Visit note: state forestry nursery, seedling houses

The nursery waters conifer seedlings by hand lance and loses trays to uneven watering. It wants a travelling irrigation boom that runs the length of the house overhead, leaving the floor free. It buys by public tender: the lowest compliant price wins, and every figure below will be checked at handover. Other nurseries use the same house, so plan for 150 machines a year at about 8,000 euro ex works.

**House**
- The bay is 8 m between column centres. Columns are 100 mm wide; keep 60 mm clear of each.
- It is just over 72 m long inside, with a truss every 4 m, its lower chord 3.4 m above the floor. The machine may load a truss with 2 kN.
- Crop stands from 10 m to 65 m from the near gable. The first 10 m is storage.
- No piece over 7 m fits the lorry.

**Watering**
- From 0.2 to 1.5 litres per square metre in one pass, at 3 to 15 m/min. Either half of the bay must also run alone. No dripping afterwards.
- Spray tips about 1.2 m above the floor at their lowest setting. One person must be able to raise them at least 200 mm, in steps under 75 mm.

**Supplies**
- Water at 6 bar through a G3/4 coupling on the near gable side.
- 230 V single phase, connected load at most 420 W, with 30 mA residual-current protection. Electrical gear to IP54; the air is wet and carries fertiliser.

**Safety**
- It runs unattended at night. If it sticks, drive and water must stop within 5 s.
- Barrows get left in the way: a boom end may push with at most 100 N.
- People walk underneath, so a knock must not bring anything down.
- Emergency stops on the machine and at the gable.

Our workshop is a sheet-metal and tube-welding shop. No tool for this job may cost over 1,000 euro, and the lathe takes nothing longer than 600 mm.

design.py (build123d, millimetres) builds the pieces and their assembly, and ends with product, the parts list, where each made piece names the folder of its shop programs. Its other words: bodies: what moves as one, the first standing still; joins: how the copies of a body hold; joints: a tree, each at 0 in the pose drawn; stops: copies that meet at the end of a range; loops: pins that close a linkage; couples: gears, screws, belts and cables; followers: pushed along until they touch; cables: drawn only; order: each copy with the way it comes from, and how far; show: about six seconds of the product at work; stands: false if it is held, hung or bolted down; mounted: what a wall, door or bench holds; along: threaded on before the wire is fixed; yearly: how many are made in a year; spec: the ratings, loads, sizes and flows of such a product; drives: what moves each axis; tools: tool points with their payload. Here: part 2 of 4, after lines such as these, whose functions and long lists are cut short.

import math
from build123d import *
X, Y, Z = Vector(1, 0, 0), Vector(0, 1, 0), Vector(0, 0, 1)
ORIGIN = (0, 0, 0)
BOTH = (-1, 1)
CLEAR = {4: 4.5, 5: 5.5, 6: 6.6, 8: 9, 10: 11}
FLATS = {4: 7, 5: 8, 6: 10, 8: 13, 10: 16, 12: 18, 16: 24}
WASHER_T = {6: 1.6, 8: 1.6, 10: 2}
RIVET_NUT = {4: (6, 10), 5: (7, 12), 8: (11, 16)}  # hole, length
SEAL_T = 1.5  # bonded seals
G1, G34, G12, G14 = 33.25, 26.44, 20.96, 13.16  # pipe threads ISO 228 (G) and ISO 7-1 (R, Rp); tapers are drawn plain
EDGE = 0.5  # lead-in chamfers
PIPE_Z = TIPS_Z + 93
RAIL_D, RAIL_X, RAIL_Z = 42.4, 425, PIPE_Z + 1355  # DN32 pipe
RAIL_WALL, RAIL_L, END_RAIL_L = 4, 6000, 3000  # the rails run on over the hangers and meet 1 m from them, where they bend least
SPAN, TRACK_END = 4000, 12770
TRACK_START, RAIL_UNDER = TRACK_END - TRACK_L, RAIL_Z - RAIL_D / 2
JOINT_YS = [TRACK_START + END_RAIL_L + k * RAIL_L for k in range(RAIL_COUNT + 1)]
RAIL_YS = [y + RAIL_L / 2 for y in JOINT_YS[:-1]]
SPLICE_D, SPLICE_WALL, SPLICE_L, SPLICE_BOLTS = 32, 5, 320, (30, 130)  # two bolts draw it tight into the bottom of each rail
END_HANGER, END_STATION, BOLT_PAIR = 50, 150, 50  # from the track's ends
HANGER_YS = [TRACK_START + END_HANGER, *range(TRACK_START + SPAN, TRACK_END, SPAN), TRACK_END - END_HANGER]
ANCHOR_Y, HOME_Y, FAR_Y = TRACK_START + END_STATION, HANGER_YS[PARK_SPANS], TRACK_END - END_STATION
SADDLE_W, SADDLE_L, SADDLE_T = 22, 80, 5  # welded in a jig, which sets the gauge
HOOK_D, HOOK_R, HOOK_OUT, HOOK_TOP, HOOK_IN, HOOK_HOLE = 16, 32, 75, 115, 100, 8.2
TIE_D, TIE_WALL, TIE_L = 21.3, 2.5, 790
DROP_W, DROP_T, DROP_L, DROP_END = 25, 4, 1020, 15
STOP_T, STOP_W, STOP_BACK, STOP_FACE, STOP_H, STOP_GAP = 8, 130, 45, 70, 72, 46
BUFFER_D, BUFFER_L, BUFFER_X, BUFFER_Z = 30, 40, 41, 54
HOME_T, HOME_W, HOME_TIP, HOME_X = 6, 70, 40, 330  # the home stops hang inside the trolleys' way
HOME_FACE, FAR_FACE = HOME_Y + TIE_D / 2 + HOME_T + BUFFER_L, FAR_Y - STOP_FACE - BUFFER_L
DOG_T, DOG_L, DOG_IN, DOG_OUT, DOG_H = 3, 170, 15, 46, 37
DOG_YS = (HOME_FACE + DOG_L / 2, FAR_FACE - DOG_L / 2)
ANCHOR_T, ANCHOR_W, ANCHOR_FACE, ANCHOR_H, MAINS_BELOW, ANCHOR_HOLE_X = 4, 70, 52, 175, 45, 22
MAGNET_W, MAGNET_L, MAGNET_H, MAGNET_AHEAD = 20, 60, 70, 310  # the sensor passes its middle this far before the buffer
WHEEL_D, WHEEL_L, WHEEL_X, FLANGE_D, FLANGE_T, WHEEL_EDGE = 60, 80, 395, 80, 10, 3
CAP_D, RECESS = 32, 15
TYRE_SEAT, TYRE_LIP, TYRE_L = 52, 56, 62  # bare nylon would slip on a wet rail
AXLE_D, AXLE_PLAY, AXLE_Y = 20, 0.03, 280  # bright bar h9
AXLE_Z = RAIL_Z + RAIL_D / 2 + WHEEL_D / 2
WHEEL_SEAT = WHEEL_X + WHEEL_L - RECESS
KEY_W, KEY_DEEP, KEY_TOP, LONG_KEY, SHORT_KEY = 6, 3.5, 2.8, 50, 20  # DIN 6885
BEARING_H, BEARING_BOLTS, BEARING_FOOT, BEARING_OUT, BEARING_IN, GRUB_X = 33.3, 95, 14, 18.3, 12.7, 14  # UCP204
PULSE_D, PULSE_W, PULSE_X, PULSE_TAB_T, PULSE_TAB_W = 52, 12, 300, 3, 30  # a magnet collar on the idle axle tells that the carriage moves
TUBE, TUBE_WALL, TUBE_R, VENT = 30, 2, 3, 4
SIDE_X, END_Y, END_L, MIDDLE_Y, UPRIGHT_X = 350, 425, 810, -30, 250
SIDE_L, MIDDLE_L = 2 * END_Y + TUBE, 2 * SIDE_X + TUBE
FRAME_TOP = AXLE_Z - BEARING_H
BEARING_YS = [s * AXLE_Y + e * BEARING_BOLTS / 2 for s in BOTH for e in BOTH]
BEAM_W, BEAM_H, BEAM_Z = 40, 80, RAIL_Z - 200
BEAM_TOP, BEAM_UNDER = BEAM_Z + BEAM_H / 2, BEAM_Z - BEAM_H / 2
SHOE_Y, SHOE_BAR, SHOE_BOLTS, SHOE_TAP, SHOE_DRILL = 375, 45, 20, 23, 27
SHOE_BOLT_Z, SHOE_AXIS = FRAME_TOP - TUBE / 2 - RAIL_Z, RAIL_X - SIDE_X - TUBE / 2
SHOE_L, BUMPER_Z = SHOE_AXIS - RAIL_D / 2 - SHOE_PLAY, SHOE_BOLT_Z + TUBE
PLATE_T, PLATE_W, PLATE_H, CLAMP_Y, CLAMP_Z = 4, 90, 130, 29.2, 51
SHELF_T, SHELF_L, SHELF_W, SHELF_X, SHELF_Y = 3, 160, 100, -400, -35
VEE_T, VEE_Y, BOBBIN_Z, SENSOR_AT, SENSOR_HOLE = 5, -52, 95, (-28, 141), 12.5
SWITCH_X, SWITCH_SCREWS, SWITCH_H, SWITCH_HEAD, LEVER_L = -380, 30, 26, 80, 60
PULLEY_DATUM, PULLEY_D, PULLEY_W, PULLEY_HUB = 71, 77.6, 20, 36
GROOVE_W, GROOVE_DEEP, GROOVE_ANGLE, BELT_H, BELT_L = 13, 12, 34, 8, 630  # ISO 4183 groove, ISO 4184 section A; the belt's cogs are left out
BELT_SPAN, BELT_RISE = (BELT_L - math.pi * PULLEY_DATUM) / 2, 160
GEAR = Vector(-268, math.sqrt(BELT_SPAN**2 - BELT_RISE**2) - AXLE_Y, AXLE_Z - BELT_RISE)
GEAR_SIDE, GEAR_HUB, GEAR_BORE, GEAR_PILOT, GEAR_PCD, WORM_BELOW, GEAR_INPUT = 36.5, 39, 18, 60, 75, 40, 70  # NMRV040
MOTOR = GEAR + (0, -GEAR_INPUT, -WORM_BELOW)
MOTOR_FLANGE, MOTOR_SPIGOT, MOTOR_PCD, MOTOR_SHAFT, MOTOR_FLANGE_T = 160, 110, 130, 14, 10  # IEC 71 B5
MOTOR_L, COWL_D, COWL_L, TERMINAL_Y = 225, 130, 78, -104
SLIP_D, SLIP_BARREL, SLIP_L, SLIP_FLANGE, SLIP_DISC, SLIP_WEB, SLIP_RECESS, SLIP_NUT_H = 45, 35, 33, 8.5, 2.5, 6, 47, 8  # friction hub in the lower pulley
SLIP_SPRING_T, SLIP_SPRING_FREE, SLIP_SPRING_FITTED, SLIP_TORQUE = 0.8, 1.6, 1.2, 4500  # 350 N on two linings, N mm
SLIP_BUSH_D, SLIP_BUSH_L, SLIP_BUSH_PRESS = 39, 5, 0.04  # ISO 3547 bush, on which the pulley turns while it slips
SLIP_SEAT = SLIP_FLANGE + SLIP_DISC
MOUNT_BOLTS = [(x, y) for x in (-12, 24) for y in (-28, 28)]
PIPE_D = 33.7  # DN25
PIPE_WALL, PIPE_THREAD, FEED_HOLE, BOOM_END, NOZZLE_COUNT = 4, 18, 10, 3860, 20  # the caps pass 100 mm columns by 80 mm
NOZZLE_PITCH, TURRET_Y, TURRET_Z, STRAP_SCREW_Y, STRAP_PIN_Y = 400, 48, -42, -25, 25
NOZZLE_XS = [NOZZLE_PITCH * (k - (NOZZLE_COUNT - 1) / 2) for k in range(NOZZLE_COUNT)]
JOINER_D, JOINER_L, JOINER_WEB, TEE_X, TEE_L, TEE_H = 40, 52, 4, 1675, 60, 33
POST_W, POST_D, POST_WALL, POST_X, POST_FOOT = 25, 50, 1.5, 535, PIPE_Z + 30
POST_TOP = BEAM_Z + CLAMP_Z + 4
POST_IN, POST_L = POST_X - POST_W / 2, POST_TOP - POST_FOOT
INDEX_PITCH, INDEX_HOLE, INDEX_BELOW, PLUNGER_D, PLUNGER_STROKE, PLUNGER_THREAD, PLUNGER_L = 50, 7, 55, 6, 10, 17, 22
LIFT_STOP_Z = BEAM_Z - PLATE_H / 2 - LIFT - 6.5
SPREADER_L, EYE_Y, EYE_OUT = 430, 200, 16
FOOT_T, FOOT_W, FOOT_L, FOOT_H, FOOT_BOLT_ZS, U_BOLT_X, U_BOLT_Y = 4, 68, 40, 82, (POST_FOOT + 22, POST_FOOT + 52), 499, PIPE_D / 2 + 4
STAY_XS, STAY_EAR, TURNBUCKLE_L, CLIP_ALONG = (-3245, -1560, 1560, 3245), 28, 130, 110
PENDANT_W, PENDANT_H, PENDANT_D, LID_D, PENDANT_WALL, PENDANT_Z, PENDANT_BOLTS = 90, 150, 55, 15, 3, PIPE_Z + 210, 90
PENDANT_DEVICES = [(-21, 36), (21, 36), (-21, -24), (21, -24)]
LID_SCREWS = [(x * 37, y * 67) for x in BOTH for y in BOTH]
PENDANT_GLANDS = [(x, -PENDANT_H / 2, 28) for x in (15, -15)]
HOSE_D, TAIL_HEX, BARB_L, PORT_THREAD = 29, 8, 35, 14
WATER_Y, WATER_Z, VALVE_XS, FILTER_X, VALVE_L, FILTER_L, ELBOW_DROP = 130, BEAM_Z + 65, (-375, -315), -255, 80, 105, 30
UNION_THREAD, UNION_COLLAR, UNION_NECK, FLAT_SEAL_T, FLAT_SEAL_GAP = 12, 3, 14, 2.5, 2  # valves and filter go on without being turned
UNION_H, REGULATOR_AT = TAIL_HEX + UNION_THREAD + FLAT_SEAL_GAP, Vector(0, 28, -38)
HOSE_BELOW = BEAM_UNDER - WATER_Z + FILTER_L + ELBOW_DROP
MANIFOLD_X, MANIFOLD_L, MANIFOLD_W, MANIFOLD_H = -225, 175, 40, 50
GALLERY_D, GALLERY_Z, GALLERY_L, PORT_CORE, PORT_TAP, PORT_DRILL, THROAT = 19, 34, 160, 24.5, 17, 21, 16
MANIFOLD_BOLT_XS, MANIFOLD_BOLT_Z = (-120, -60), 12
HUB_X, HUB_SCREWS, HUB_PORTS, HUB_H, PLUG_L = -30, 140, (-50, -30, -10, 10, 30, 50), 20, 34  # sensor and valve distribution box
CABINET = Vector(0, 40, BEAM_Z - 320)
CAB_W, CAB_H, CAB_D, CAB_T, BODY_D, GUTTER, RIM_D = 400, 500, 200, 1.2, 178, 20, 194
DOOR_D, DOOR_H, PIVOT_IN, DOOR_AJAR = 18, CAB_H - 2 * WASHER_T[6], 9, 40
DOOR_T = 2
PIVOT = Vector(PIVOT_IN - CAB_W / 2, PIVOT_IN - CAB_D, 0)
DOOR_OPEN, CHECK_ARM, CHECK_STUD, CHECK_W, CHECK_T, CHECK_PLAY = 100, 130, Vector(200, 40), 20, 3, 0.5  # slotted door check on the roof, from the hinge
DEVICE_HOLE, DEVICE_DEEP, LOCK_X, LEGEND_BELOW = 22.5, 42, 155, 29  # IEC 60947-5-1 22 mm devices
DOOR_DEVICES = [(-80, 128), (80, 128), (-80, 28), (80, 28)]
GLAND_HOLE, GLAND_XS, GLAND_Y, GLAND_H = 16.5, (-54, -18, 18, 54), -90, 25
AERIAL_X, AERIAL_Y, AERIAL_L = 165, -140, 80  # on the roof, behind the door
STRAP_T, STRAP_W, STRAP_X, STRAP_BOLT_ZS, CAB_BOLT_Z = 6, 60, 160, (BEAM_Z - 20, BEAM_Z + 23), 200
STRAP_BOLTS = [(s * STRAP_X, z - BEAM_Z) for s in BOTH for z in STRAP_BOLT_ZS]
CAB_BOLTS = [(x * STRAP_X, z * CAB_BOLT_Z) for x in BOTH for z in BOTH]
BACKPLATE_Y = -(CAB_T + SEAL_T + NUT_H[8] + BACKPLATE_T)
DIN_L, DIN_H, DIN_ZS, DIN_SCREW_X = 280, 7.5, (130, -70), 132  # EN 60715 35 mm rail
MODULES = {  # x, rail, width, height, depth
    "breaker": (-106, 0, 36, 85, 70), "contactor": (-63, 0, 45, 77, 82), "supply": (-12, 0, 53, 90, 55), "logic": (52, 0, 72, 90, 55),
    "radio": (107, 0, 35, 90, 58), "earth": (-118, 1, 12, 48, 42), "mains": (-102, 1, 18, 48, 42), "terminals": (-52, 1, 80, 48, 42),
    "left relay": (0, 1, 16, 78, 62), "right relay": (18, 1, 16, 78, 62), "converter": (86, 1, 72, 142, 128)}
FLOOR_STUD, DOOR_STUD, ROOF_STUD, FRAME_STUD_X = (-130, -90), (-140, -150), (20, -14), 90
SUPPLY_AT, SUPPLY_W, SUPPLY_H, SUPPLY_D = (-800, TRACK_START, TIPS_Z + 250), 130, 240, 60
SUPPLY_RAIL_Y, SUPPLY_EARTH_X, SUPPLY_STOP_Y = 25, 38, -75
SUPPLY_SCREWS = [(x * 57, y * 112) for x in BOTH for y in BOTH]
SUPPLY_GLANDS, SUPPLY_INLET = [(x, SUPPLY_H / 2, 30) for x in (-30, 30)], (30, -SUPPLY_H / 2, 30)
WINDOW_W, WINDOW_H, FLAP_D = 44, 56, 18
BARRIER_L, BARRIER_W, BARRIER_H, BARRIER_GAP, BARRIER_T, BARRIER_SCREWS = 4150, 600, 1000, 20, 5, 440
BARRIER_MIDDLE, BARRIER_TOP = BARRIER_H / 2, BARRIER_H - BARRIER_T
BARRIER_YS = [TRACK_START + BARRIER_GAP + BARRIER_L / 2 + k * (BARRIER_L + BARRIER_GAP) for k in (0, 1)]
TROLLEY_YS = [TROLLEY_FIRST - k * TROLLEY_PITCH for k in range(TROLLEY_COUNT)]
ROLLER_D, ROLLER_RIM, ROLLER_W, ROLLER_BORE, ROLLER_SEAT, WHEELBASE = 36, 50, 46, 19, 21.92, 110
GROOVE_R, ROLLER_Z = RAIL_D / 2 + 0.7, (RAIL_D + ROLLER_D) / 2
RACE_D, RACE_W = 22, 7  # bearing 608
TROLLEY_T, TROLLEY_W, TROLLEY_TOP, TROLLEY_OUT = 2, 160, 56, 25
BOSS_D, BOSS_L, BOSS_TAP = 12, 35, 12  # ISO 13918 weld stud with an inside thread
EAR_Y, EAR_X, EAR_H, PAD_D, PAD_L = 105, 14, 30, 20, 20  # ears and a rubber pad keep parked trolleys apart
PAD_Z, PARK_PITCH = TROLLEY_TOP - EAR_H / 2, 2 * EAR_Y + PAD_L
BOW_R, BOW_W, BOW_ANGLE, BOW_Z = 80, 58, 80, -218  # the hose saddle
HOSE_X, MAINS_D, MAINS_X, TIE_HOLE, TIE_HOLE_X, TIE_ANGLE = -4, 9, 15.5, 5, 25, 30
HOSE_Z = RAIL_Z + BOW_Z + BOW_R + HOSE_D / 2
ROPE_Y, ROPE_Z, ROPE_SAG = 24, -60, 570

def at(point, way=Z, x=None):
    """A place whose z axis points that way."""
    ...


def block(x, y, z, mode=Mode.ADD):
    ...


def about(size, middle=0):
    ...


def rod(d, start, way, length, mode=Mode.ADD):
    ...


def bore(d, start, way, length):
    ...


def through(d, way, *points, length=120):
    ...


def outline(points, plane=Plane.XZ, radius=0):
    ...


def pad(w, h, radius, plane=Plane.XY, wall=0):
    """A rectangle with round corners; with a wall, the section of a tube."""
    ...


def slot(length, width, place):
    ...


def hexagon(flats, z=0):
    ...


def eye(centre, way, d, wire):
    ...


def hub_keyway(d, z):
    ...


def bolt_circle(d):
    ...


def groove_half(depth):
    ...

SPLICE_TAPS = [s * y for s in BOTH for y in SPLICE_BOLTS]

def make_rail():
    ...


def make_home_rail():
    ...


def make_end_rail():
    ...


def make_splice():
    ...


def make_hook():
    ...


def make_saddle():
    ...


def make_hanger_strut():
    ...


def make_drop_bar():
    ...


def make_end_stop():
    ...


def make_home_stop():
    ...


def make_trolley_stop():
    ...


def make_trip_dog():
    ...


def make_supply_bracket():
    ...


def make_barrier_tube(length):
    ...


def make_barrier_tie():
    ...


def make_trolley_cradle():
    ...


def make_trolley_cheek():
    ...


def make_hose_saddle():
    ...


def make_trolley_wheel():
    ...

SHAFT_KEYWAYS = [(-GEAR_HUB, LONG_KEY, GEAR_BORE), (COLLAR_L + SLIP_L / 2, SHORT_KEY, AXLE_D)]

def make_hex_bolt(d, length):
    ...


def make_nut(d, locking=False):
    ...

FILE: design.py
def make_eye_bolt():
    with BuildPart() as bolt:
        rod(6, ORIGIN, -Z, 40)
        rod(13, ORIGIN, Z, 7)
        eye((0, 0, EYE_OUT), X, 12, 5)
    return bolt.part


def make_turnbuckle():
    with BuildPart() as buckle:
        rod(4.6, ORIGIN, Z, TURNBUCKLE_L)
        block(about(9), about(15), about(70, TURNBUCKLE_L / 2))
        block(about(9), about(8), about(50, TURNBUCKLE_L / 2), Mode.SUBTRACT)
        for z in (0, TURNBUCKLE_L):
            rod(15, (-2.5, 0, z), X, 5)
            through(7, X, (0, 0, z))
    return buckle.part


def make_stay_clamp():
    with BuildPart() as clamp:
        rod(PIPE_D + 3, (-9, 0, 0), X, 18)
        block(about(18), about(8), (0, STAY_EAR))
        rod(18, (0, -4, STAY_EAR), Y, 8)
        block(about(18), about(5), (0, 2 * STAY_EAR), Mode.SUBTRACT)
        through(PIPE_D, X, ORIGIN)
        through(CLEAR[6], Y, (0, 0, STAY_EAR))
    return clamp.part


def make_rope_clip():
    with BuildPart() as clip:
        block(about(20), (-5, 6), about(10))
        for x in about(10):
            rod(4, (x, 0, 0), Y, 18)
            rod(8, (x, 0, 0), Y, 10)
        through(3, Z, ORIGIN)
    return clip.part


def make_buffer():
    with BuildPart() as buffer:
        rod(BUFFER_D, ORIGIN, Z, BUFFER_L)
        fillet(buffer.edges().sort_by(Axis.Z)[-1], 3)
        rod(8, ORIGIN, -Z, 20)
    return buffer.part


def make_trolley_buffer():
    neck = CLEAR[6] / 2
    with BuildPart() as buffer:
        rod(PAD_D, ORIGIN, Z, PAD_L)
        fillet(buffer.edges().sort_by(Axis.Z)[-1], 3)
        revolve(outline([(0, 0), (neck, 0), (neck, -TROLLEY_T), (neck + 0.7, -TROLLEY_T), (2, -8), (0, -8)]), Axis.Z)  # barbed stem
    return buffer.part


def make_plunger_body():
    with BuildPart() as body:
        rod(10, ORIGIN, Z, PLUNGER_THREAD)
        extrude(hexagon(12, PLUNGER_THREAD), PLUNGER_L - PLUNGER_THREAD)
        bore(PLUNGER_D + 0.06, ORIGIN, Z, PLUNGER_THREAD)
        through(4.1, Z, ORIGIN)
    return body.part


def make_plunger_pin():
    with BuildPart() as pin:
        rod(PLUNGER_D, Z * (PLUNGER_THREAD - PLUNGER_STROKE), -Z, PLUNGER_THREAD - 1)
        chamfer(pin.edges().sort_by(Axis.Z)[0], EDGE)
        rod(4, ORIGIN, Z, PLUNGER_L)
        revolve(outline([(r, PLUNGER_L + z) for r, z in ((0, 0), (6, 0), (5, 8), (9, 11), (9, 15), (6, 17), (0, 17))]), Axis.Z)  # knob
    return pin.part


def make_flange_bolt(length):
    with BuildPart() as bolt:
        rod(8, ORIGIN, -Z, length)
        rod(17, ORIGIN, Z, 1.5)
        extrude(hexagon(FLATS[8]), 8)
    return bolt.part


def make_rivet_nut(d):
    with BuildPart() as nut:  # flush head; the bulge that setting raises behind the wall is left out
        rod(RIVET_NUT[d][0], ORIGIN, -Z, RIVET_NUT[d][1])
        through(d, Z, ORIGIN)
    return nut.part


def ring(outside, inside, length, start=0):
    with BuildPart() as part:
        rod(outside, Z * start, Z, length)
        bore(inside, Z * start, Z, length)
    return part.part


def make_tyre():
    return ring(WHEEL_D, TYRE_SEAT + 0.04, TYRE_L, FLANGE_T)


def make_inner_race():
    return ring(12.5, 8, RACE_W)


def make_outer_race():
    return ring(RACE_D, 12.7, RACE_W)


def make_bonded_seal(d):
    return ring(d + 6, d + 0.1, SEAL_T)


def make_hub_cap():
    with BuildPart() as cap:
        rod(CAP_D + 4, ORIGIN, -Z, 1.2)
        rod(CAP_D - 1, ORIGIN, Z, 6)
        for z in (2, 4.5):  # barbed ribs
            rod(CAP_D + 0.6, Z * z, Z, 0.6)
        bore(CAP_D - 3, ORIGIN, Z, 6)
    return cap.part


def make_hose_hanger():
    with BuildPart() as hanger:
        rod(HOSE_D + 6, (0, -10, -HOSE_BELOW), Y, 20)
        block(about(54), about(20), about(8, -HOSE_BELOW))
        for x in about(44):
            rod(9, (x, 0, -HOSE_BELOW), -Z, 7)
        extrude(hexagon(FLATS[8]), -HOSE_BELOW)
        rod(8, ORIGIN, Z, 16)
        through(HOSE_D, Y, Z * -HOSE_BELOW)
    return hanger.part


def make_marker_magnet():
    with BuildPart() as magnet:
        extrude(pad(MAGNET_W, MAGNET_L, 4, Plane.XY.offset(3)), -MAGNET_H)
        through(RAIL_D, Y, (0, 0, RAIL_D / 2))
    return magnet.part


def make_pulse_collar():
    with BuildPart() as collar:
        Cylinder(PULSE_D / 2, PULSE_W)
        Hole((AXLE_D - AXLE_PLAY) / 2)
        block((0, PULSE_D), about(1.5), about(PULSE_W), Mode.SUBTRACT)  # the slit, and the screw that draws it shut
        bore(8, (16, 8, 0), Y, PULSE_D)
        rod(7, (16, 8, 0), Y, 4)
        rod(4, (16, 8, 0), -Y, 16)
    return collar.part


# Bought drive units

def make_pillow_block():
    with BuildPart() as housing:
        extrude(pad(38, 127, 8, Plane.XY.offset(-BEARING_H)), BEARING_FOOT)
        rod(64, (-10, 0, 0), X, 20)
        block(about(20), about(60), (-BEARING_H, 0))
        through(29.7, X, ORIGIN)
        through(41.1, X, ORIGIN, length=8.1)
        for y in about(BEARING_BOLTS):
            extrude(slot(16, 12, at((0, y, -BEARING_H), Z, Y)), BEARING_FOOT, mode=Mode.SUBTRACT)
        rod(6, (0, 0, 31), Z, 9)  # grease nipple
    return housing.part


def make_bearing_insert():
    with BuildPart() as ring:
        rod(29.6, (0, 0, -BEARING_IN), Z, BEARING_IN + BEARING_OUT)
        rod(41, (0, 0, -4), Z, 8)  # balls and cage
        through(AXLE_D, Z, ORIGIN)
        bore(6, (0, 0, GRUB_X), X, AXLE_D)
    return ring.part


def make_belt():
    with BuildPart() as belt:
        with BuildSketch():
            with Locations((BELT_SPAN / 2, 0)):
                SlotCenterToCenter(BELT_SPAN, PULLEY_D)
        extrude(amount=GROOVE_W / 2, both=True)
        inside = PULLEY_D - 2 * BELT_H
        extrude(slot(BELT_SPAN + inside, inside, at((BELT_SPAN / 2, 0, 0))), GROOVE_W, both=True, mode=Mode.SUBTRACT)
        for s in BOTH:
            flank = [slot(BELT_SPAN + PULLEY_D - 2 * depth, PULLEY_D - 2 * depth, at((BELT_SPAN / 2, 0, s * groove_half(depth)))) for depth in (BELT_H + 1, -1)]
            loft(flank, ruled=True, mode=Mode.SUBTRACT)
    return belt.part


def make_slip_hub():
    with BuildPart() as hub:
        rod(SLIP_D, ORIGIN, Z, SLIP_FLANGE)
        rod(SLIP_BARREL - 0.04, ORIGIN, Z, SLIP_L)
        through(AXLE_D, Z, ORIGIN)
        hub_keyway(AXLE_D, (0, SLIP_L))
        block((-SLIP_D, 2 - SLIP_BARREL / 2), about(5), (SLIP_SEAT + SLIP_WEB, SLIP_L), Mode.SUBTRACT)  # for the plate's tab
    return hub.part


def make_slip_bush():
    return ring(SLIP_BUSH_D + SLIP_BUSH_PRESS, SLIP_BARREL, SLIP_BUSH_L)


def make_slip_lining():
    return ring(SLIP_D, SLIP_BARREL + 0.2, SLIP_DISC)


def make_slip_plate():
    with BuildPart() as plate:
        rod(SLIP_D, ORIGIN, Z, SLIP_DISC)
        through(SLIP_BARREL + 0.2, Z, ORIGIN)
        block((-SLIP_BARREL / 2 - 1, 1.8 - SLIP_BARREL / 2), about(4.9), (0, SLIP_DISC))
    return plate.part


def make_slip_spring():
    inner, outer = SLIP_BARREL / 2 + 0.25, SLIP_D / 2
    with BuildPart() as spring:
        revolve(outline([(inner, 0), (inner, -SLIP_SPRING_T), (outer - 0.5, -SLIP_SPRING_FREE), (outer, -SLIP_SPRING_FREE), (outer, SLIP_SPRING_T - SLIP_SPRING_FREE), (inner + 0.5, 0)]), Axis.Z)
    return spring.part


def make_slip_nut():
    with BuildPart() as nut:
        extrude(hexagon(41), SLIP_NUT_H)
        through(SLIP_BARREL, Z, ORIGIN)
    return nut.part


def make_reducer_case():
    worm = Vector(0, 0, -WORM_BELOW)
    with BuildPart() as case:
        extrude(pad(100, 121, 10, Plane(at((0, 0, -10.5), X))), GEAR_SIDE - 1, both=True)
        for x in (-20, 0, 20):  # cooling ribs
            block(about(12, x), about(110), (43, 51), Mode.SUBTRACT)
            block(about(12, x), (44, 51), (-15, 51), Mode.SUBTRACT)
        rod(87, X * -GEAR_SIDE, X, 2 * GEAR_SIDE)
        rod(GEAR_PILOT, X * (0.5 - GEAR_HUB), X, 2 * GEAR_HUB - 1)
        rod(60, worm, -Y, GEAR_INPUT)
        rod(46, worm, Y, 53)
        rod(MOTOR_FLANGE, worm - Y * GEAR_INPUT, Y, MOTOR_FLANGE_T)
        bore(MOTOR_SPIGOT, worm - Y * GEAR_INPUT, Y, 4)
        bore(25.1, worm - Y * GEAR_INPUT, Y, GEAR_INPUT + 45)
        bore(40.1, worm + Y * 31.95, Y, 12.1)
        through(30.1, X, ORIGIN)
        through(55.1, X, ORIGIN, length=58.1)
        through(68, X, ORIGIN, length=30)
        through(CLEAR[8], Y, *[worm + (x, -GEAR_INPUT, z) for x, z in bolt_circle(MOTOR_PCD)], length=2 * MOTOR_FLANGE_T)
        for y, z in bolt_circle(GEAR_PCD):
            bore(6, (-GEAR_SIDE, y, z), X, 14)
    return case.part


def make_worm_wheel():
    with BuildPart() as wheel:
        Cylinder(15, 2 * GEAR_HUB)
        Cylinder(30.5, 20)
        for s in BOTH:  # 6006 bearings
            rod(55, Z * (16 * s), Z * s, 13)
        through(GEAR_BORE, Z, ORIGIN)
        hub_keyway(GEAR_BORE, about(2 * GEAR_HUB))
    return wheel.part


def make_worm():
    with BuildPart() as worm:
        rod(25, Y * 5, Y, 35)
        rod(18, Y * 5, Y, GEAR_INPUT + 30)
        rod(40, Y * (GEAR_INPUT + 32), Y, 12)  # 6203 bearing
        bore(MOTOR_SHAFT, ORIGIN, Y, 34)
        block(about(5), (0, 34), (0, 9.3), Mode.SUBTRACT)
    return worm.part


def make_motor_stator():
    with BuildPart() as stator:
        revolve(outline([(0, 3.5), (MOTOR_SPIGOT / 2 - 0.02, 3.5), (MOTOR_SPIGOT / 2 - 0.02, 0), (MOTOR_FLANGE / 2, 0), (MOTOR_FLANGE / 2, -MOTOR_FLANGE_T),
                         (44, -MOTOR_FLANGE_T), (52, -34), (52, -172), (26, -184), (0, -184)], Plane.XY), Axis.Y)
        with BuildSketch(Plane.XZ.offset(40)):
            with PolarLocations(56, 28):
                Rectangle(12, 2.5)
        extrude(amount=125)
        for angle in (quarter + side for quarter in range(0, 360, 90) for side in (-22, 0, 22)):  # ribs of the flange shield
            extrude(outline([(40, -MOTOR_FLANGE_T), (76, -MOTOR_FLANGE_T), (50, -36)], Plane.XY.rotated((0, angle, 0))), 2, both=True)
        for y in about(35, TERMINAL_Y):  # bosses for feet
            for s in BOTH:
                rod(13, (s * 30, y, -36), X * s, 28)
                bore(5, (s * 58, y, -36), X * -s, 10)
        extrude(pad(64, 70, 6, Plane((0, TERMINAL_Y, -40))), -28)
        extrude(pad(76, 76, 6, Plane((0, TERMINAL_Y, -68))), -27)
        extrude(pad(82, 82, 8, Plane((0, TERMINAL_Y, -95))), -12)
        for x, y in bolt_circle(90):  # screws of the terminal box's lid
            rod(7, (x, TERMINAL_Y + y, -107), -Z, 2)
        rod(21, (38, TERMINAL_Y, -80), X, 22)  # cable gland
        block((-63, -50), (-135, -55), about(46))
        bore(15.1, Y * 4, -Y, 190)
        bore(62, Y * -30, -Y, 135)
        for y in (-8, -168):
            bore(35.1, Y * (y + 0.05), -Y, 11.1)
        for y in (-36, -136):  # room round the end windings
            bore(92, Y * y, -Y, 26)
        through(CLEAR[8], Y, *[(x, 0, z) for x, z in bolt_circle(MOTOR_PCD)], length=2 * MOTOR_FLANGE_T)
    return stator.part


def make_motor_rotor():
    with BuildPart() as rotor:
        rod(MOTOR_SHAFT - 0.02, ORIGIN, Y, 30)
        block(about(4.96), (7, 27), (0, 9))
        rod(15, ORIGIN, -Y, 208)
        rod(61.4, Y * -62, -Y, 74)
        for y in (-8, -168):  # 6202 bearings
            rod(35, Y * y, -Y, 11)
        rod(96, Y * -187, -Y, 2)
        with BuildSketch(Plane.XZ.offset(189)):  # fan
            with PolarLocations(28, 7):
                Rectangle(44, 2)
        extrude(amount=19)
    return rotor.part


def make_fan_cowl():
    r, mouth = COWL_D / 2, COWL_L - MOTOR_L
    with BuildPart() as cowl:
        revolve(outline([(0, -MOTOR_L), (r - 12, -MOTOR_L), (r - 3, 14 - MOTOR_L), (r, 26 - MOTOR_L), (r, mouth), (r - 2.98, mouth), (r - 2.98, mouth - 10), (r - 1, mouth - 12),
                         (r - 1, 26 - MOTOR_L), (r - 4, 14.5 - MOTOR_L), (r - 12.5, 1 - MOTOR_L), (0, 1 - MOTOR_L)], Plane.XY), Axis.Y)
        with BuildSketch(Plane.XZ.offset(MOTOR_L)):
            with Locations(*[(9 * i, 11 * j) for i in range(-5, 6) for j in range(-4, 5) if 12 < math.hypot(9 * i, 11 * j) < 46]):
                Rectangle(6.5, 6.5)
            Circle(5.5)
        extrude(amount=-2, mode=Mode.SUBTRACT)
        for angle in range(45, 360, 90):  # screw heads
            way = X.rotate(Axis.Y, angle)
            rod(7, way * (r - 1) + Y * (mouth - 6), way, 3.5)
    return cowl.part


def make_plate(w, h):
    with BuildPart() as plate:
        extrude(pad(w, h, 1.5), 0.8)
    return plate.part


# Bought water fittings

def make_nozzle_body():
    axis = Vector(0, 0, TURRET_Z)
    with BuildPart() as body:
        rod(42, X * -12, X, 24)
        block(about(24), about(44), (-1, 22), Mode.SUBTRACT)
        block(about(24), (-31, -15), (-12, -1))
        block(about(11.8), (15, STRAP_PIN_Y + 2), (-9, -1))
        rod(8, (-5.9, STRAP_PIN_Y, 0), X, 11.8)
        rod(23, ORIGIN, -Z, 54)
        rod(28, axis, Y, 28)
        rod(40, axis + Y * 24, Y, 10.9)
        rod(22, axis, Y, 57)  # the turret's spindle and its retaining bead
        rod(25, axis + Y * 54, Y, 3)
        rod(22, axis - Z * 3, -X, 26)  # diaphragm check valve with its screwed cap
        rod(31, axis + (-24, 0, -3), -X, 19)
        rod(14, axis + (-43, 0, -3), -X, 13)
        through(PIPE_D, X, ORIGIN)
        bore(17, ORIGIN, -Z, PIPE_D / 2 + 2)
        rod(FEED_HOLE - 0.4, Z * -12, -Z, 10)
        bore(7, ORIGIN, -Z, 4 - TURRET_Z)
        bore(8, axis - Z * 3, -X, 30)
        bore(22, axis + (-28, 0, -3), -X, 4)
        bore(6, axis, Y, TURRET_Y + 4)
        bore(5, axis + Y * TURRET_Y, -Z, 12)
        bore(5, (0, STRAP_SCREW_Y, 0), -Z, 12)
        through(3, X, (0, STRAP_PIN_Y, 0))
    return body.part


def make_nozzle_strap():
    with BuildPart() as strap:
        rod(42, X * -12, X, 24)
        block(about(24), about(44), (-22, 1), Mode.SUBTRACT)
        block(about(24), (-31, -10), (1, 17))
        block(about(16), (-32, -29), (4, 14), Mode.SUBTRACT)
        for x in (-12, 6):
            block((x, x + 6), (15, STRAP_PIN_Y + 2), (1, 9))
            rod(8, (x, STRAP_PIN_Y, 0), X, 6)
        through(PIPE_D, X, ORIGIN)
        through(CLEAR[5], Z, (0, STRAP_SCREW_Y, 0))
        through(3.1, X, (0, STRAP_PIN_Y, 0))
    return strap.part


def make_spigot_seal():
    with BuildPart() as seal:
        rod(15.5, ORIGIN, -Z, PIPE_D / 2 + 2)
        through(PIPE_D - 1.2, X, ORIGIN)
        through(FEED_HOLE + 0.5, Z, ORIGIN)
    return seal.part


def make_turret():
    with BuildPart() as turret:
        rod(42, Y * -13, Y, 27)
        chamfer(turret.edges().sort_by(Axis.Y)[-1], 4)
        for angle in (0, 120, 240):
            way = (-Z).rotate(Axis.Y, angle)
            rod(16, ORIGIN, way, 36)
            rod(17, way * 31, way, 2)  # the cap catches behind this bead
            bore(5, ORIGIN, way, 36)
        bore(22.1, Y * -13, Y, 22)
        bore(25.1, Y * 5.9, Y, 3.2)
    return turret.part


def make_tip_cap(orifice):
    with BuildPart() as cap:
        revolve(outline([(8, -27), (13, -27), (13, -38), (9.5, -47), (5, -47), (4, -51), (orifice / 2, -51), (orifice / 2, -48), (2.5, -46), (2.5, -36), (8, -36),
                         (8, -33.1), (8.6, -33.1), (8.6, -31), (8, -31)]), Axis.Z)
        for s in BOTH:
            extrude(outline([(s * 11, -28), (s * 16, -28), (s * 16, -37), (s * 9, -45)]), 1.5, both=True)
        extrude(outline([(0, -48.5), (-1.2, -51.5), (1.2, -51.5)], Plane.YZ), 6, both=True, mode=Mode.SUBTRACT)  # the fan's slit
    return cap.part


def make_tee():
    with BuildPart() as tee:
        rod(39, X * (-TEE_L / 2), X, TEE_L)
        rod(33, ORIGIN, Z, TEE_H)
        for s in BOTH:
            rod(42, X * (s * TEE_L / 2), X * -s, 5)
            bore(G1, X * (s * TEE_L / 2), X * -s, PIPE_THREAD + 3)
        through(28, X, ORIGIN)
        bore(17, ORIGIN, Z, TEE_H)
        bore(G34, Z * TEE_H, -Z, PORT_THREAD + 1)
    return tee.part


def ribbed_grip(z=0):
    with BuildSketch(Plane.XY.offset(z)) as sketch:
        Circle(20.5)
        with PolarLocations(20.5, 8):
            Circle(2)
    return sketch.sketch


def make_flush_cap():
    with BuildPart() as cap:
        extrude(ribbed_grip(), 26)
        bore(G1, ORIGIN, Z, PIPE_THREAD + FLAT_SEAL_GAP)
    return cap.part


def make_flat_seal(outside, inside):
    return ring(outside, inside, FLAT_SEAL_T, (FLAT_SEAL_GAP - FLAT_SEAL_T) / 2)


def make_union_nipple():
    with BuildPart() as nipple:
        rod(G34, ORIGIN, Z, PORT_THREAD)
        extrude(hexagon(36), -TAIL_HEX)
        rod(G1, ORIGIN, -Z, TAIL_HEX + UNION_THREAD)
        through(THROAT, Z, ORIGIN)
    return nipple.part


def make_union_nut():
    with BuildPart() as nut:
        extrude(ribbed_grip(UNION_THREAD), -UNION_THREAD - 2 * UNION_COLLAR)
        bore(G1, Z * -UNION_COLLAR, Z, 2 * UNION_THREAD)
        through(26.2, Z, ORIGIN)
    return nut.part


def union_end():
    rod(30, ORIGIN, -Z, UNION_COLLAR)
    rod(26, ORIGIN, -Z, UNION_NECK)


def barb(plane=Plane.XZ, root=0):
    teeth = [p for k in range(1, 4) for p in ((9, root + BARB_L * k / 4), (10, root + BARB_L * k / 4))]
    return outline([(0, root), (9, root), *teeth, (9, root + BARB_L), (0, root + BARB_L)], plane)


def make_hose_tail():
    with BuildPart() as tail:
        rod(G34, ORIGIN, -Z, PORT_THREAD)
        extrude(hexagon(30), TAIL_HEX)
        revolve(barb(root=TAIL_HEX), Axis.Z)
        through(15, Z, ORIGIN)
    return tail.part


def make_inlet_elbow():
    with BuildPart() as elbow:
        rod(34, Z * -14, Z, ELBOW_DROP + 14)
        fillet(elbow.edges().sort_by(Axis.Z)[0], 8)
        rod(24, ORIGIN, -Y, 22)
        revolve(barb(Plane(ORIGIN, X, -Z), 22), Axis.Y)
        bore(G34, Z * ELBOW_DROP, -Z, PORT_THREAD + 2)
        bore(18, Z * -9, Z, ELBOW_DROP)
        bore(15, ORIGIN, -Y, 60)
    return elbow.part


def make_hose_clip():
    with BuildPart() as clip:
        Cylinder(HOSE_D / 2 + 0.8, 12)
        rod(9, (HOSE_D / 2 + 4, -10, 0), Y, 22)
        through(HOSE_D, Z, ORIGIN)
    return clip.part


def make_quick_coupling():
    with BuildPart() as coupling:
        extrude(hexagon(36), 18)
        revolve(outline([(0, 18), (18, 18), (18, 28), (15, 32), (18, 36), (18, 46), (0, 46)]), Axis.Z)
        bore(G34, ORIGIN, Z, PORT_THREAD - ANCHOR_T + FLAT_SEAL_GAP)
        bore(22, Z * 18, Z, 28)
        through(THROAT, Z, ORIGIN)
    return coupling.part


def make_valve():
    middle = Z * (-VALVE_L / 2)
    with BuildPart() as valve:
        union_end()
        rod(31, Z * -VALVE_L, Z, VALVE_L - UNION_NECK)
        extrude(hexagon(32, -VALVE_L), 14)
        rod(44, middle, Y, 22)
        extrude(pad(52, 52, 10, Plane(at(middle + Y * 20, Y))), 12)
        for x, z in bolt_circle(54):
            rod(7, middle + (x, 32, z), Y, 3)
        rod(30, middle + Y * 32, Y, 38)  # coil and its plug
        block(about(22), (40, 62), (-VALVE_L / 2, 0))
        bore(THROAT, ORIGIN, -Z, VALVE_L)
        bore(G34, Z * -VALVE_L, Z, PORT_THREAD + 2)
    return valve.part


def make_filter():
    root, way = Z * -32, Vector(1, 0, -0.8).normalized()
    with BuildPart() as strainer:
        union_end()
        rod(36, Z * -FILTER_L, Z, FILTER_L - UNION_NECK)
        rod(G34, Z * -FILTER_L, -Z, PORT_THREAD)
        rod(42, REGULATOR_AT, -Y, REGULATOR_AT.Y - 4)
        bore(35, REGULATOR_AT, -Y, 9)
        rod(34, root, way, 50)
        rod(52, root + way * 48, way, 14)
        rod(44, root + way * 62, way, 50)
        rod(16, root + way * 112, way, 10)
        bore(THROAT, ORIGIN, -Z, 2 * FILTER_L)
        bore(26, root, way, 106)
    return strainer.part


def make_regulator():
    with BuildPart() as bonnet:  # spring bonnet and setting knob
        revolve(outline([(0, -8), (17.5, -8), (17.5, 0), (21, 0), (21, 8), (14, 14), (12, 40), (17, 40), (17, 52), (15, 54), (0, 54)]), Axis.Z)
    return bonnet.part


def make_gauge_bush():
    with BuildPart() as bush:
        rod(G12, ORIGIN, -Z, PORT_THREAD)
        extrude(hexagon(24), 6)
        through(G14, Z, ORIGIN)
    return bush.part


def make_gauge():
    with BuildPart() as gauge:
        rod(G14, ORIGIN, -Z, 11)
        block(about(14), about(14), (0, 20))
        rod(50, (-16, 0, 42), X, 26)
        bore(45, (-16, 0, 42), X, 2)
        bore(4, Z * -11, Z, 25)
    return gauge.part


# Bought electrical parts

def make_limit_switch():
    with BuildPart() as switch:
        extrude(pad(70, 28, 3, Plane((-12, 0, 0))), SWITCH_H)
        rod(20, Z * (SWITCH_H / 2), -X, SWITCH_HEAD - 26)
        rod(14, Z * (SWITCH_H / 2), X, 35)
        through(CLEAR[4], Z, *[(x, 0, 0) for x in about(SWITCH_SCREWS)])
    return switch.part


def make_switch_head():
    with BuildPart() as head:
        extrude(pad(28, 28, 3), -26)
        bore(7.1, ORIGIN, -Z, 18.1)
        bore(12.1, Z * -11.9, -Z, 6.2)
    return head.part


def make_switch_lever():
    with BuildPart() as lever:
        rod(7, Z * -18, Z, 24)
        rod(12, Z * -18, Z, 6)
        rod(14, Z * 0.5, Z, 7)
        extrude(slot(LEVER_L + 30, 9, at((LEVER_L / 2 - 10, 0, 3))), 3)
        rod(18, (LEVER_L, 0, 6), Z, 7)
    return lever.part


def make_reed_sensor():
    with BuildPart() as sensor:
        rod(12, Z * -16, Z, 50)
    return sensor.part


def make_distribution_box():
    with BuildPart() as box:
        extrude(pad(HUB_SCREWS + 16, 32, 5), HUB_H)
        through(CLEAR[4], Z, *[(x, 0, 0) for x in about(HUB_SCREWS)])
        for x in HUB_PORTS:
            bore(12, (x, 0, HUB_H), -Z, 10)
    return box.part


def make_sensor_plug():
    with BuildPart() as plug:
        revolve(outline([(0, -8), (6, -8), (6, 0), (7.5, 0), (7.5, 12), (6, 14), (4, PLUG_L), (0, PLUG_L)]), Axis.Z)
    return plug.part


def make_gland():
    with BuildPart() as gland:
        revolve(outline([(0, -8), (8, -8), (8, 0), (7.6, 0), (7.6, 5.5), (10.6, 5.5), (10.6, 19), (7.6, GLAND_H), (0, GLAND_H)]), Axis.Z)
        extrude(hexagon(19), 3.5)
        through(10, Z, ORIGIN)
    return gland.part


def panel_device(front):
    """A device for a 22.5 mm hole, with that outline in front of the panel."""
    return outline([(0, -DEVICE_DEEP), (10, -DEVICE_DEEP), (10, -14), (11, -14), (11, 0), (14.5, 0), *front])


def make_lamp():
    with BuildPart() as lamp:
        revolve(panel_device([(14.5, 8), (12, 13), (6, 15), (0, 15)]), Axis.Z)
    return lamp.part


def make_button():
    with BuildPart() as button:
        revolve(panel_device([(14.5, 9), (13, 12), (11, 12), (11, 5), (0, 5)]), Axis.Z)
    return button.part


def make_button_cap(height=8):
    with BuildPart() as cap:
        rod(22, Z * 5, Z, height)
        chamfer(cap.edges().sort_by(Axis.Z)[-1], 1)
    return cap.part


def make_mushroom():
    with BuildPart() as head:
        revolve(outline([(0, 5), (11, 5), (11, 18), (20, 20), (20, 26), (14, 30), (0, 32)]), Axis.Z)
    return head.part


def make_aerial():
    with BuildPart() as aerial:
        revolve(outline([(0, -12), (8, -12), (8, 0), (12, 0), (12, 6), (6.5, 12), (5, AERIAL_L - 3), (3, AERIAL_L), (0, AERIAL_L)]), Axis.Z)
    return aerial.part


def make_selector():
    with BuildPart() as selector:
        revolve(panel_device([(14.5, 9), (13, 12), (0, 12)]), Axis.Z)
        extrude(pad(7, 25, 2), 25)
    return selector.part


def make_mains_inlet():
    with BuildPart() as inlet:
        revolve(panel_device([(14.5, 24), (8, PLUG_L), (0, PLUG_L)]), Axis.Z)
    return inlet.part


def make_device_nut():
    with BuildPart() as nut:
        extrude(hexagon(26), 5)
        through(22, Z, ORIGIN)
    return nut.part


CAM_Z = BODY_D - CAB_T - CAB_D - 0.1


def make_lock_housing():
    with BuildPart() as housing:
        revolve(outline([(5, CAM_Z + 0.1), (11, CAM_Z + 0.1), (11, 0), (14.5, 0), (13, 5), (8, 5), (8, -4), (5, -4)]), Axis.Z)
    return housing.part


def make_lock_barrel():
    with BuildPart() as barrel:
        rod(15.8, Z * -3.9, Z, 8)
        rod(9.9, ORIGIN, -Z, -CAM_Z)
        block(about(6), about(6), (CAM_Z - 2.8, 0))
        block(about(2.5), about(11), (0, 5), Mode.SUBTRACT)
        bore(4, Z * (CAM_Z - 3), Z, 10)
    return barrel.part


def make_lock_cam():
    with BuildPart() as cam:
        extrude(slot(46, 18, at((0, -14, CAM_Z), Z, Y)), -3)
        rod(12, Z * (CAM_Z - 3), -Z, 1)
        block(about(6), about(6), (CAM_Z - 3, 0), Mode.SUBTRACT)
        through(CLEAR[4], Z, ORIGIN)
    return cam.part


def din_section(plane):
    half = [(13.5, 0), (13.5, DIN_H - 1), (17.5, DIN_H - 1), (17.5, DIN_H), (12.5, DIN_H), (12.5, 1)]
    return outline(half + [(-y, z) for y, z in half[::-1]], plane)


def make_din_rail():
    with BuildPart() as rail:
        extrude(din_section(Plane.YZ), DIN_L / 2, both=True)
        through(CLEAR[4], Z, *[(s * DIN_SCREW_X, 0, 0) for s in BOTH])
    return rail.part


def make_module(name):
    w, h, d = MODULES[name][2:]
    with BuildPart() as module:
        block(about(w), about(h), (-3, d - 14))
        block(about(w), about(0.55 * h), (0, d))
        block(about(w), about(35.1), (-1.05, 0), Mode.SUBTRACT)  # the clip for the rail
        block(about(w), about(33.8), (-3, 0), Mode.SUBTRACT)
        with Locations((0, 0, d - 14)):  # terminal screws
            with GridLocations(8, 0.8 * h, max(int(w / 8) - 1, 1), 2):
                Hole(2, 3)
        if name == "converter":  # heat sink, speed knob
            for x in range(-28, 29, 8):
                block(about(5, x), about(h), (8, 34), Mode.SUBTRACT)
            rod(16, (0, -16, d), Z, 10)
        if name in ("converter", "logic"):  # display
            block(about(44), (2, 20), (d - 1, d), Mode.SUBTRACT)
        if name == "breaker":  # toggle
            block(about(w - 8), (0, 8), (d, d + 9))
    return module.part


def make_weld_stud():
    with BuildPart() as stud:
        rod(9, ORIGIN, Z, 2)
        rod(6, ORIGIN, Z, 14)
    return stud.part


def make_wheel_stud():
    with BuildPart() as stud:
        rod(BOSS_D, ORIGIN, Z, BOSS_L)
        bore(8, ORIGIN, Z, BOSS_TAP)
    return stud.part


def make_earth_lug():
    with BuildPart() as lug:
        rod(12, ORIGIN, Z, 1)
        block((0, 14), about(5), (0, 1))
        rod(5, (12, 0, 2.6), X, 10)
        through(6.4, Z, ORIGIN)
    return lug.part


def box_shell(w, h, d, screws):
    extrude(pad(w, h, 5), PENDANT_WALL)
    extrude(pad(w, h, 5, wall=PENDANT_WALL), d)
    for x, y in screws:
        rod(12, (x, y, 0), Z, d)
        bore(4, (x, y, d), -Z, 14)


def lid_shell(w, h, screws):
    extrude(pad(w, h, 5), -PENDANT_WALL)
    extrude(pad(w, h, 5, wall=PENDANT_WALL), -LID_D)
    for point in screws:
        rod(12, point, -Z, LID_D)
        bore(8, point, -Z, 4)
    through(CLEAR[4], Z, *screws)


def make_pendant_box():
    with BuildPart() as box:
        box_shell(PENDANT_W, PENDANT_H, PENDANT_D, LID_SCREWS)
        through(CLEAR[5], Z, *[(0, y, 0) for y in about(PENDANT_BOLTS)])
        through(GLAND_HOLE, Y, *PENDANT_GLANDS, length=4 * PENDANT_WALL)
    return box.part

def make_pendant_lid():
    with BuildPart() as lid:
        lid_shell(PENDANT_W, PENDANT_H, LID_SCREWS)
        through(DEVICE_HOLE, Z, *PENDANT_DEVICES)
    return lid.part


def make_supply_box():
    with BuildPart() as box:
        box_shell(SUPPLY_W, SUPPLY_H, SUPPLY_D, SUPPLY_SCREWS)
        for y in about(SUPPLY_H - 60):  # lugs for the wall
            extrude(slot(SUPPLY_W + 40, 20, at((0, y, 0))), PENDANT_WALL)
            through(CLEAR[6], Z, *[(x, y) for x in about(SUPPLY_W + 20)])
        extrude(din_section(Plane((0, SUPPLY_RAIL_Y, PENDANT_WALL), Y, X)), SUPPLY_W / 2 - 15, both=True)
        through(GLAND_HOLE, Y, *SUPPLY_GLANDS, length=4 * PENDANT_WALL)
        through(DEVICE_HOLE, Y, SUPPLY_INLET, length=4 * PENDANT_WALL)
    return box.part


def make_supply_lid():
    with BuildPart() as lid:
        lid_shell(SUPPLY_W, SUPPLY_H, SUPPLY_SCREWS)
        extrude(pad(WINDOW_W, WINDOW_H, 3, Plane((0, SUPPLY_RAIL_Y, 0))), -PENDANT_WALL, mode=Mode.SUBTRACT)
        through(DEVICE_HOLE, Z, (0, SUPPLY_STOP_Y))
    return lid.part


def make_breaker_flap():
    with BuildPart() as flap:  # its hinge is left out
        extrude(pad(WINDOW_W + 6, WINDOW_H + 6, 6), FLAP_D)
        extrude(pad(WINDOW_W, WINDOW_H, 3), FLAP_D - 2, mode=Mode.SUBTRACT)
    return flap.part


# Places

SIDES = [Location(), Rot(0, 0, 180)]  # left, right
LONG_RAILS = [Pos(s * RAIL_X, y, RAIL_Z) for s in BOTH for y in RAIL_YS]
RAILS = {"Rail": LONG_RAILS[1:], "Home rail": LONG_RAILS[:1],
         "End rail": [at((s * RAIL_X, end - e * END_RAIL_L / 2, RAIL_Z), Z, X * -e) for s in BOTH for e, end in zip(BOTH, (TRACK_START, TRACK_END))]}
HANGERS = [Pos(0, y, RAIL_Z) * side * Pos(-RAIL_X, 0, 0) for y in HANGER_YS for side in SIDES]
JOINTS = [Pos(s * RAIL_X, y, RAIL_UNDER) for y in JOINT_YS for s in BOTH]
ANCHOR = Pos(-RAIL_X, ANCHOR_Y, RAIL_UNDER)
STOPS = [at((s * RAIL_X, FAR_Y, RAIL_UNDER), Z, -X) for s in BOTH]
HOME_STOPS = [Pos(s * HOME_X, HOME_Y + TIE_D / 2, RAIL_Z) for s in BOTH]
HOME_BUFFERS = [place * at((0, HOME_T, BUMPER_Z), Y) for place in HOME_STOPS]
FAR_BUFFERS = [at((s * (RAIL_X - BUFFER_X), FAR_Y - STOP_FACE, RAIL_UNDER + BUFFER_Z), -Y) for s in BOTH]
TRAVEL = (HOME_FACE + SIDE_L / 2, FAR_FACE - SIDE_L / 2)
DOGS = [Pos(-RAIL_X, y, RAIL_UNDER - SADDLE_T) for y in DOG_YS]
MAGNET_YS = [end - s * MAGNET_AHEAD + VEE_Y + SENSOR_AT[0] for s, end in zip(BOTH, TRAVEL)]
WATER_IN = at((-RAIL_X, ANCHOR_Y - ANCHOR_FACE, HOSE_Z), Y)
CABLE_IN = at((MAINS_X - RAIL_X, ANCHOR_Y - ANCHOR_FACE, HOSE_Z - MAINS_BELOW), Y)
TRACK_EARTH, ROPE_ANCHOR = (at((s * ANCHOR_HOLE_X - RAIL_X, ANCHOR_Y - ANCHOR_FACE, RAIL_Z + ROPE_Z), Y, -X) for s in BOTH)
SUPPLY = at(SUPPLY_AT, Y, -X)
SUPPLY_LID = SUPPLY * Pos(0, 0, SUPPLY_D + LID_D)
WALL_STOP, MAINS_IN = SUPPLY_LID * Pos(0, SUPPLY_STOP_Y), SUPPLY * at(SUPPLY_INLET, -Y)
WALL_GLANDS = [SUPPLY * at(p, Y) for p in SUPPLY_GLANDS]
BARRIER_ENDS = [end for y in BARRIER_YS for end in about(BARRIER_L - TUBE, y)]
BARRIER_LEGS = [at((s * (BARRIER_W - TUBE) / 2 - RAIL_X, y, BARRIER_MIDDLE), Z, X * -s) for y in BARRIER_ENDS for s in BOTH]
BARRIER_RAILS = [at((s * (BARRIER_W - TUBE) / 2 - RAIL_X, y, z), Y, X * -s) for y in BARRIER_YS for s in BOTH for z in (BARRIER_MIDDLE, BARRIER_TOP - TUBE / 2)]
ON_WALL = {name: SUPPLY * Pos(x, SUPPLY_RAIL_Y, PENDANT_WALL + DIN_H) for name, x in (("breaker", 0), ("earth", SUPPLY_EARTH_X))}
TROLLEYS = [Pos(-RAIL_X, y, RAIL_Z) for y in TROLLEY_YS]
ROLLERS = [place * at((0, y, ROLLER_Z), X) for place in TROLLEYS for y in about(WHEELBASE)]
PADS = [place * at((0, EAR_Y, PAD_Z), Y) for place in TROLLEYS]

CORNERS = [at((0, e * AXLE_Y, AXLE_Z), X * s, Z) for e in BOTH for s in BOTH]  # z runs out along the axle; the drive axle first
PULLEYS = [at((-WHEEL_X, -AXLE_Y, AXLE_Z), X, Z), at((-WHEEL_X, GEAR.Y, GEAR.Z), X, Z)]
OUTPUT = at(GEAR - X * GEAR_HUB, -X, Z)
SHAFT_ENDS = [*(corner * Pos(0, 0, WHEEL_SEAT) for corner in CORNERS), at(GEAR + X * GEAR_HUB, X), PULLEYS[1] * Rot(180, 0, 0)]
SHAFT_KEYS = [OUTPUT * at((d / 2 - KEY_DEEP, 0, z), X, Z) for z, _, d in SHAFT_KEYWAYS]
MOUNT = Pos(GEAR.X, GEAR.Y, FRAME_TOP)
VEE = at((SHELF_X, VEE_Y, BEAM_UNDER), X)
PUSHER = at((-RAIL_X, -SIDE_L / 2, RAIL_Z), -Y)
PULSE_TAB = Pos(PULSE_X, AXLE_Y, FRAME_TOP - TUBE)
PLUNGERS = [at((s * POST_IN, 0, BEAM_Z - INDEX_BELOW), X * -s) for s in BOTH]
SWITCHES = [Pos(SWITCH_X, e * END_Y, FRAME_TOP + TUBE) for e in BOTH]
LEVERS = [place * at((-SWITCH_HEAD, 0, SWITCH_H / 2), -X, -Z) for place in SWITCHES]
MANIFOLD = Pos(MANIFOLD_X, WATER_Y, WATER_Z + UNION_H)
UNIONS = [Pos(x, WATER_Y, WATER_Z) for x in (*VALVE_XS, FILTER_X)]
ELBOW = Pos(FILTER_X, WATER_Y, WATER_Z - FILTER_L - ELBOW_DROP)
HUB = at((HUB_X, BEAM_W / 2, BEAM_Z), Y)
TAILS = [WATER_IN, *(at((x, WATER_Y, WATER_Z - VALVE_L), -Z) for x in VALVE_XS), *(Pos(s * TEE_X, 0, PIPE_Z + TEE_H) for s in BOTH)]
BARBS = [*(tail * Pos(0, 0, TAIL_HEX) for tail in TAILS), ELBOW * at((0, -22, 0), -Y)]

CAB = Pos(CABINET)
HINGE = Pos(CABINET + PIVOT)
DOOR = HINGE * Rot(0, 0, -DOOR_AJAR) * Pos(-PIVOT) * at((0, -CAB_D, 0), -Y)
PANEL = CAB * at((0, BACKPLATE_Y, 0), -Y)
ON_RAIL = {name: PANEL * Pos(x, DIN_ZS[rail], DIN_H) for name, (x, rail, *_) in MODULES.items()}
STUDS = [CAB * Pos(*FLOOR_STUD, CAB_T - CAB_H / 2), DOOR * at((*DOOR_STUD, -DOOR_T), -Z, -Y),
         CAB * at((*ROOF_STUD, CAB_H / 2), Z, Y), at((FRAME_STUD_X, BEAM_W / 2, BEAM_Z), Y, -Z)]
CHECK_STUDS = [DOOR * at((PIVOT.X + CHECK_ARM, DOOR_H / 2, -PIVOT_IN), Y), HINGE * Pos(CHECK_STUD + Z * (CAB_H / 2))]
CHECK_SEATS = [CHECK_STUDS[0] * Pos(0, 0, 2 + WASHER_T[6]), CHECK_STUDS[1] * Pos(0, 0, 2)]
CHECK_WAY = (CHECK_SEATS[1].position - CHECK_SEATS[0].position).normalized()
PENDANT = at((POST_IN, 0, PENDANT_Z), -X, -Y)
LID = PENDANT * Pos(0, 0, PENDANT_D + LID_D)
ON_DOOR, ON_LID = [DOOR * Pos(p) for p in DOOR_DEVICES], [LID * Pos(p) for p in PENDANT_DEVICES]
LOCK = DOOR * Pos(LOCK_X, 0, 0)
CAB_GLANDS = [CAB * at((x, GLAND_Y, -CAB_H / 2), -Z, Y) for x in GLAND_XS]
AERIAL = CAB * Pos(AERIAL_X, AERIAL_Y, CAB_H / 2)
BOX_GLANDS = [PENDANT * at(p, -Y, Z) for p in PENDANT_GLANDS]

NOZZLES = [Pos(x, 0, PIPE_Z) for x in NOZZLE_XS]
TURRETS = [place * Pos(0, TURRET_Y, TURRET_Z) for place in NOZZLES]
STAY_FEET = [Vector(x, 0, PIPE_Z + STAY_EAR) for x in STAY_XS]
STAY_TOPS = [Vector(math.copysign(POST_X + 5, x), 0, POST_TOP - EYE_OUT - 3) for x in STAY_XS]
BUCKLES = [at(foot, (top - foot).normalized(), Y) for foot, top in zip(STAY_FEET, STAY_TOPS)]
STAYS = [(top + Y * (e * EYE_Y), (buckle * Pos(0, 0, TURNBUCKLE_L + 3)).position) for top, buckle in zip(STAY_TOPS, BUCKLES) for e in BOTH]
ROPE_CLIPS = [Plane(top + (foot - top).normalized() * CLIP_ALONG, z_dir=foot - top).location for top, foot in STAYS]


def behind(place, depth):
    """The place of a nut on the far side of what is that deep."""
    return place * at((0, 0, -depth), -Z)


def copies(piece, places):
    return [place * piece for place in places]


if __name__ == "__main__":
    lock_nut, m8_nut, m6_lock_nut, rivet_nut = make_nut(8, True), make_nut(8), make_nut(6, True), make_rivet_nut(8)
    button, button_cap = make_button(), make_button_cap()
    bearing_feet = [Pos(s * SIDE_X, y, FRAME_TOP + BEARING_FOOT) for y in BEARING_YS for s in BOTH]
    wheels = [corner * Pos(0, 0, WHEEL_X) for corner in CORNERS]
    shoes = [side * at((-SIDE_X - TUBE / 2, e * SHOE_Y, RAIL_Z), Z, -X) for side in SIDES for e in BOTH]
    shoe_bolts = [place * at((-TUBE, y, SHOE_BOLT_Z), -X) for place in shoes for y in about(SHOE_BOLTS)]
    mount_bolts = [MOUNT * Pos(p) for p in MOUNT_BOLTS]
    manifold_bolts = [MANIFOLD * at((x, MANIFOLD_W / 2, MANIFOLD_BOLT_Z), Y) for x in MANIFOLD_BOLT_XS]
    din_screws = [PANEL * Pos(s * DIN_SCREW_X, z, 1) for z in DIN_ZS for s in BOTH]
    flange_screws = [at(MOTOR + (x, MOTOR_FLANGE_T, z), Y) for x, z in bolt_circle(MOTOR_PCD)]
    hanger_bolts = [place * at((0, -HOOK_D / 2 - DROP_T, HOOK_TOP), -Y) for place in HANGERS]
    strap_bolts = [at((x, -BEAM_W / 2, BEAM_Z + z), -Y) for x, z in STRAP_BOLTS]
    cabinet_bolts = [CAB * at((x, STRAP_T, z), Y) for x, z in CAB_BOLTS]
    post_clamps = [side * at((-POST_IN, 0, BEAM_Z + e * CLAMP_Z), -X) for side in SIDES for e in BOTH]
    foot_bolts = [side * at((FOOT_T - POST_IN, 0, z), X) for side in SIDES for z in FOOT_BOLT_ZS]
    lift_stops = [side * at((-POST_IN, 0, LIFT_STOP_Z), X) for side in SIDES]
    eye_bolts = [side * at((-POST_X, e * EYE_Y, POST_TOP), -Z, Y) for side in SIDES for e in BOTH]
    stay_bolts = [at(foot - Y * 4, -Y) for foot in STAY_FEET]
    pendant_screws = [PENDANT * Pos(0, y, PENDANT_WALL) for y in about(PENDANT_BOLTS)]
    stop_bolts = [place * at((0, y, -t), -Z) for place, t in ((ANCHOR, ANCHOR_T), *((stop, STOP_T) for stop in STOPS)) for y in about(BOLT_PAIR)]
    rail_bolt, reed_sensor = make_flange_bolt(12), make_reed_sensor()
    assembly = Compound(children=[
        *copies(make_rail(), RAILS["Rail"]),  # Rail
        *copies(make_home_rail(), RAILS["Home rail"]),  # Home rail
        *copies(make_end_rail(), RAILS["End rail"]),  # End rail
        *copies(make_splice(), [place * Pos(0, 0, RAIL_WALL + SPLICE_D / 2) for place in JOINTS]),  # Splice
        *copies(rail_bolt, [place * at((0, y, 0), -Z) for place in JOINTS for y in SPLICE_TAPS]),  # Splice bolt
        *copies(make_hook(), HANGERS),  # Hook
        *copies(make_saddle(), [place * Pos(0, 0, -RAIL_D / 2 - SADDLE_T) for place in HANGERS]),  # Saddle
        *copies(make_hanger_strut(), [Pos(0, y, RAIL_Z + HOOK_TOP) for y in HANGER_YS]),  # Hanger strut
        *copies(make_drop_bar(), [place * Pos(0, -(HOOK_D + DROP_T) / 2, HOOK_TOP) for place in HANGERS]),  # Drop bar
        *copies(make_hex_bolt(8, 35), hanger_bolts),  # Hanger bolt
        *copies(lock_nut, [behind(place, HOOK_D + DROP_T) for place in hanger_bolts]),  # Hanger nut
        *copies(rail_bolt, [place * at((0, y, -RAIL_D / 2 - SADDLE_T), -Z) for place in HANGERS for y in about(BOLT_PAIR)]),  # Rail bolt
        *copies(make_end_stop(), STOPS),  # End stop
        *copies(make_home_stop(), HOME_STOPS),  # Home stop
        ANCHOR * make_supply_bracket(),  # Supply bracket-1
        ANCHOR * Pos(0, 0, RAIL_D) * make_trolley_stop(),  # Trolley stop-1
        *copies(make_hex_bolt(8, 65), stop_bolts),  # Stop bolt
        *copies(lock_nut, [behind(place, STOP_T + RAIL_D) for place in stop_bolts]),  # Stop nut
        *copies(make_buffer(), HOME_BUFFERS + FAR_BUFFERS),  # Buffer
        *copies(lock_nut, [*(behind(place, HOME_T) for place in HOME_BUFFERS), *(behind(place, STOP_T) for place in FAR_BUFFERS)]),  # Buffer nut
        *copies(make_saddle(), DOGS),  # Dog packer
        *copies(make_trip_dog(), DOGS),  # Trip dog
        *copies(make_flange_bolt(16), [place * at((0, y, -DOG_T), -Z) for place in DOGS for y in about(BOLT_PAIR)]),  # Dog bolt
        *copies(make_marker_magnet(), [Pos(-RAIL_X, y, RAIL_UNDER) for y in MAGNET_YS]),  # Marker magnet
        behind(WATER_IN, ANCHOR_T) * make_quick_coupling(),  # Water coupling-1
        behind(WATER_IN, PORT_THREAD) * make_flat_seal(24, 15),  # Coupling seal-1
        TRACK_EARTH * make_hex_bolt(6, 16),  # Earth bolt-1
        SUPPLY * make_supply_box(),  # Supply box-1
        MAINS_IN * make_mains_inlet(),  # Mains inlet-1
        ON_WALL["breaker"] * make_module("breaker"),  # Supply breaker-1
        SUPPLY_LID * make_supply_lid(),  # Supply lid-1
        SUPPLY_LID * Pos(0, SUPPLY_RAIL_Y) * make_breaker_flap(),  # Breaker flap-1
        WALL_STOP * button,  # Wall stop-1
        WALL_STOP * make_mushroom(),  # Wall stop cap-1
        *copies(make_barrier_tube(BARRIER_H - 2 * BARRIER_T), BARRIER_LEGS),  # Barrier leg
        *copies(make_barrier_tube(BARRIER_W - 2 * TUBE), [at((-RAIL_X, y, BARRIER_MIDDLE), X, -Z) for y in BARRIER_ENDS]),  # Barrier cross
        *copies(make_barrier_tube(BARRIER_L - 2 * TUBE), BARRIER_RAILS),  # Barrier rail
        *copies(make_barrier_tie(), [Pos(-RAIL_X, y, z) for z in (0, BARRIER_TOP) for y in BARRIER_ENDS]),  # Barrier tie
        *copies(make_trolley_cradle(), TROLLEYS),  # Trolley cradle
        *copies(make_hose_saddle(), [place * Pos(0, 0, BOW_Z) for place in TROLLEYS]),  # Hose saddle
        *copies(make_trolley_cheek(), TROLLEYS),  # Trolley cheek
        *copies(make_trolley_buffer(), PADS),  # Trolley buffer
        *copies(make_trolley_wheel(), ROLLERS),  # Trolley wheel
        *copies(make_inner_race(), [place * Pos(0, 0, -RACE_W / 2) for place in ROLLERS]),  # Trolley bearing inner
        *copies(make_outer_race(), [place * Pos(0, 0, -RACE_W / 2) for place in ROLLERS]),  # Trolley bearing outer
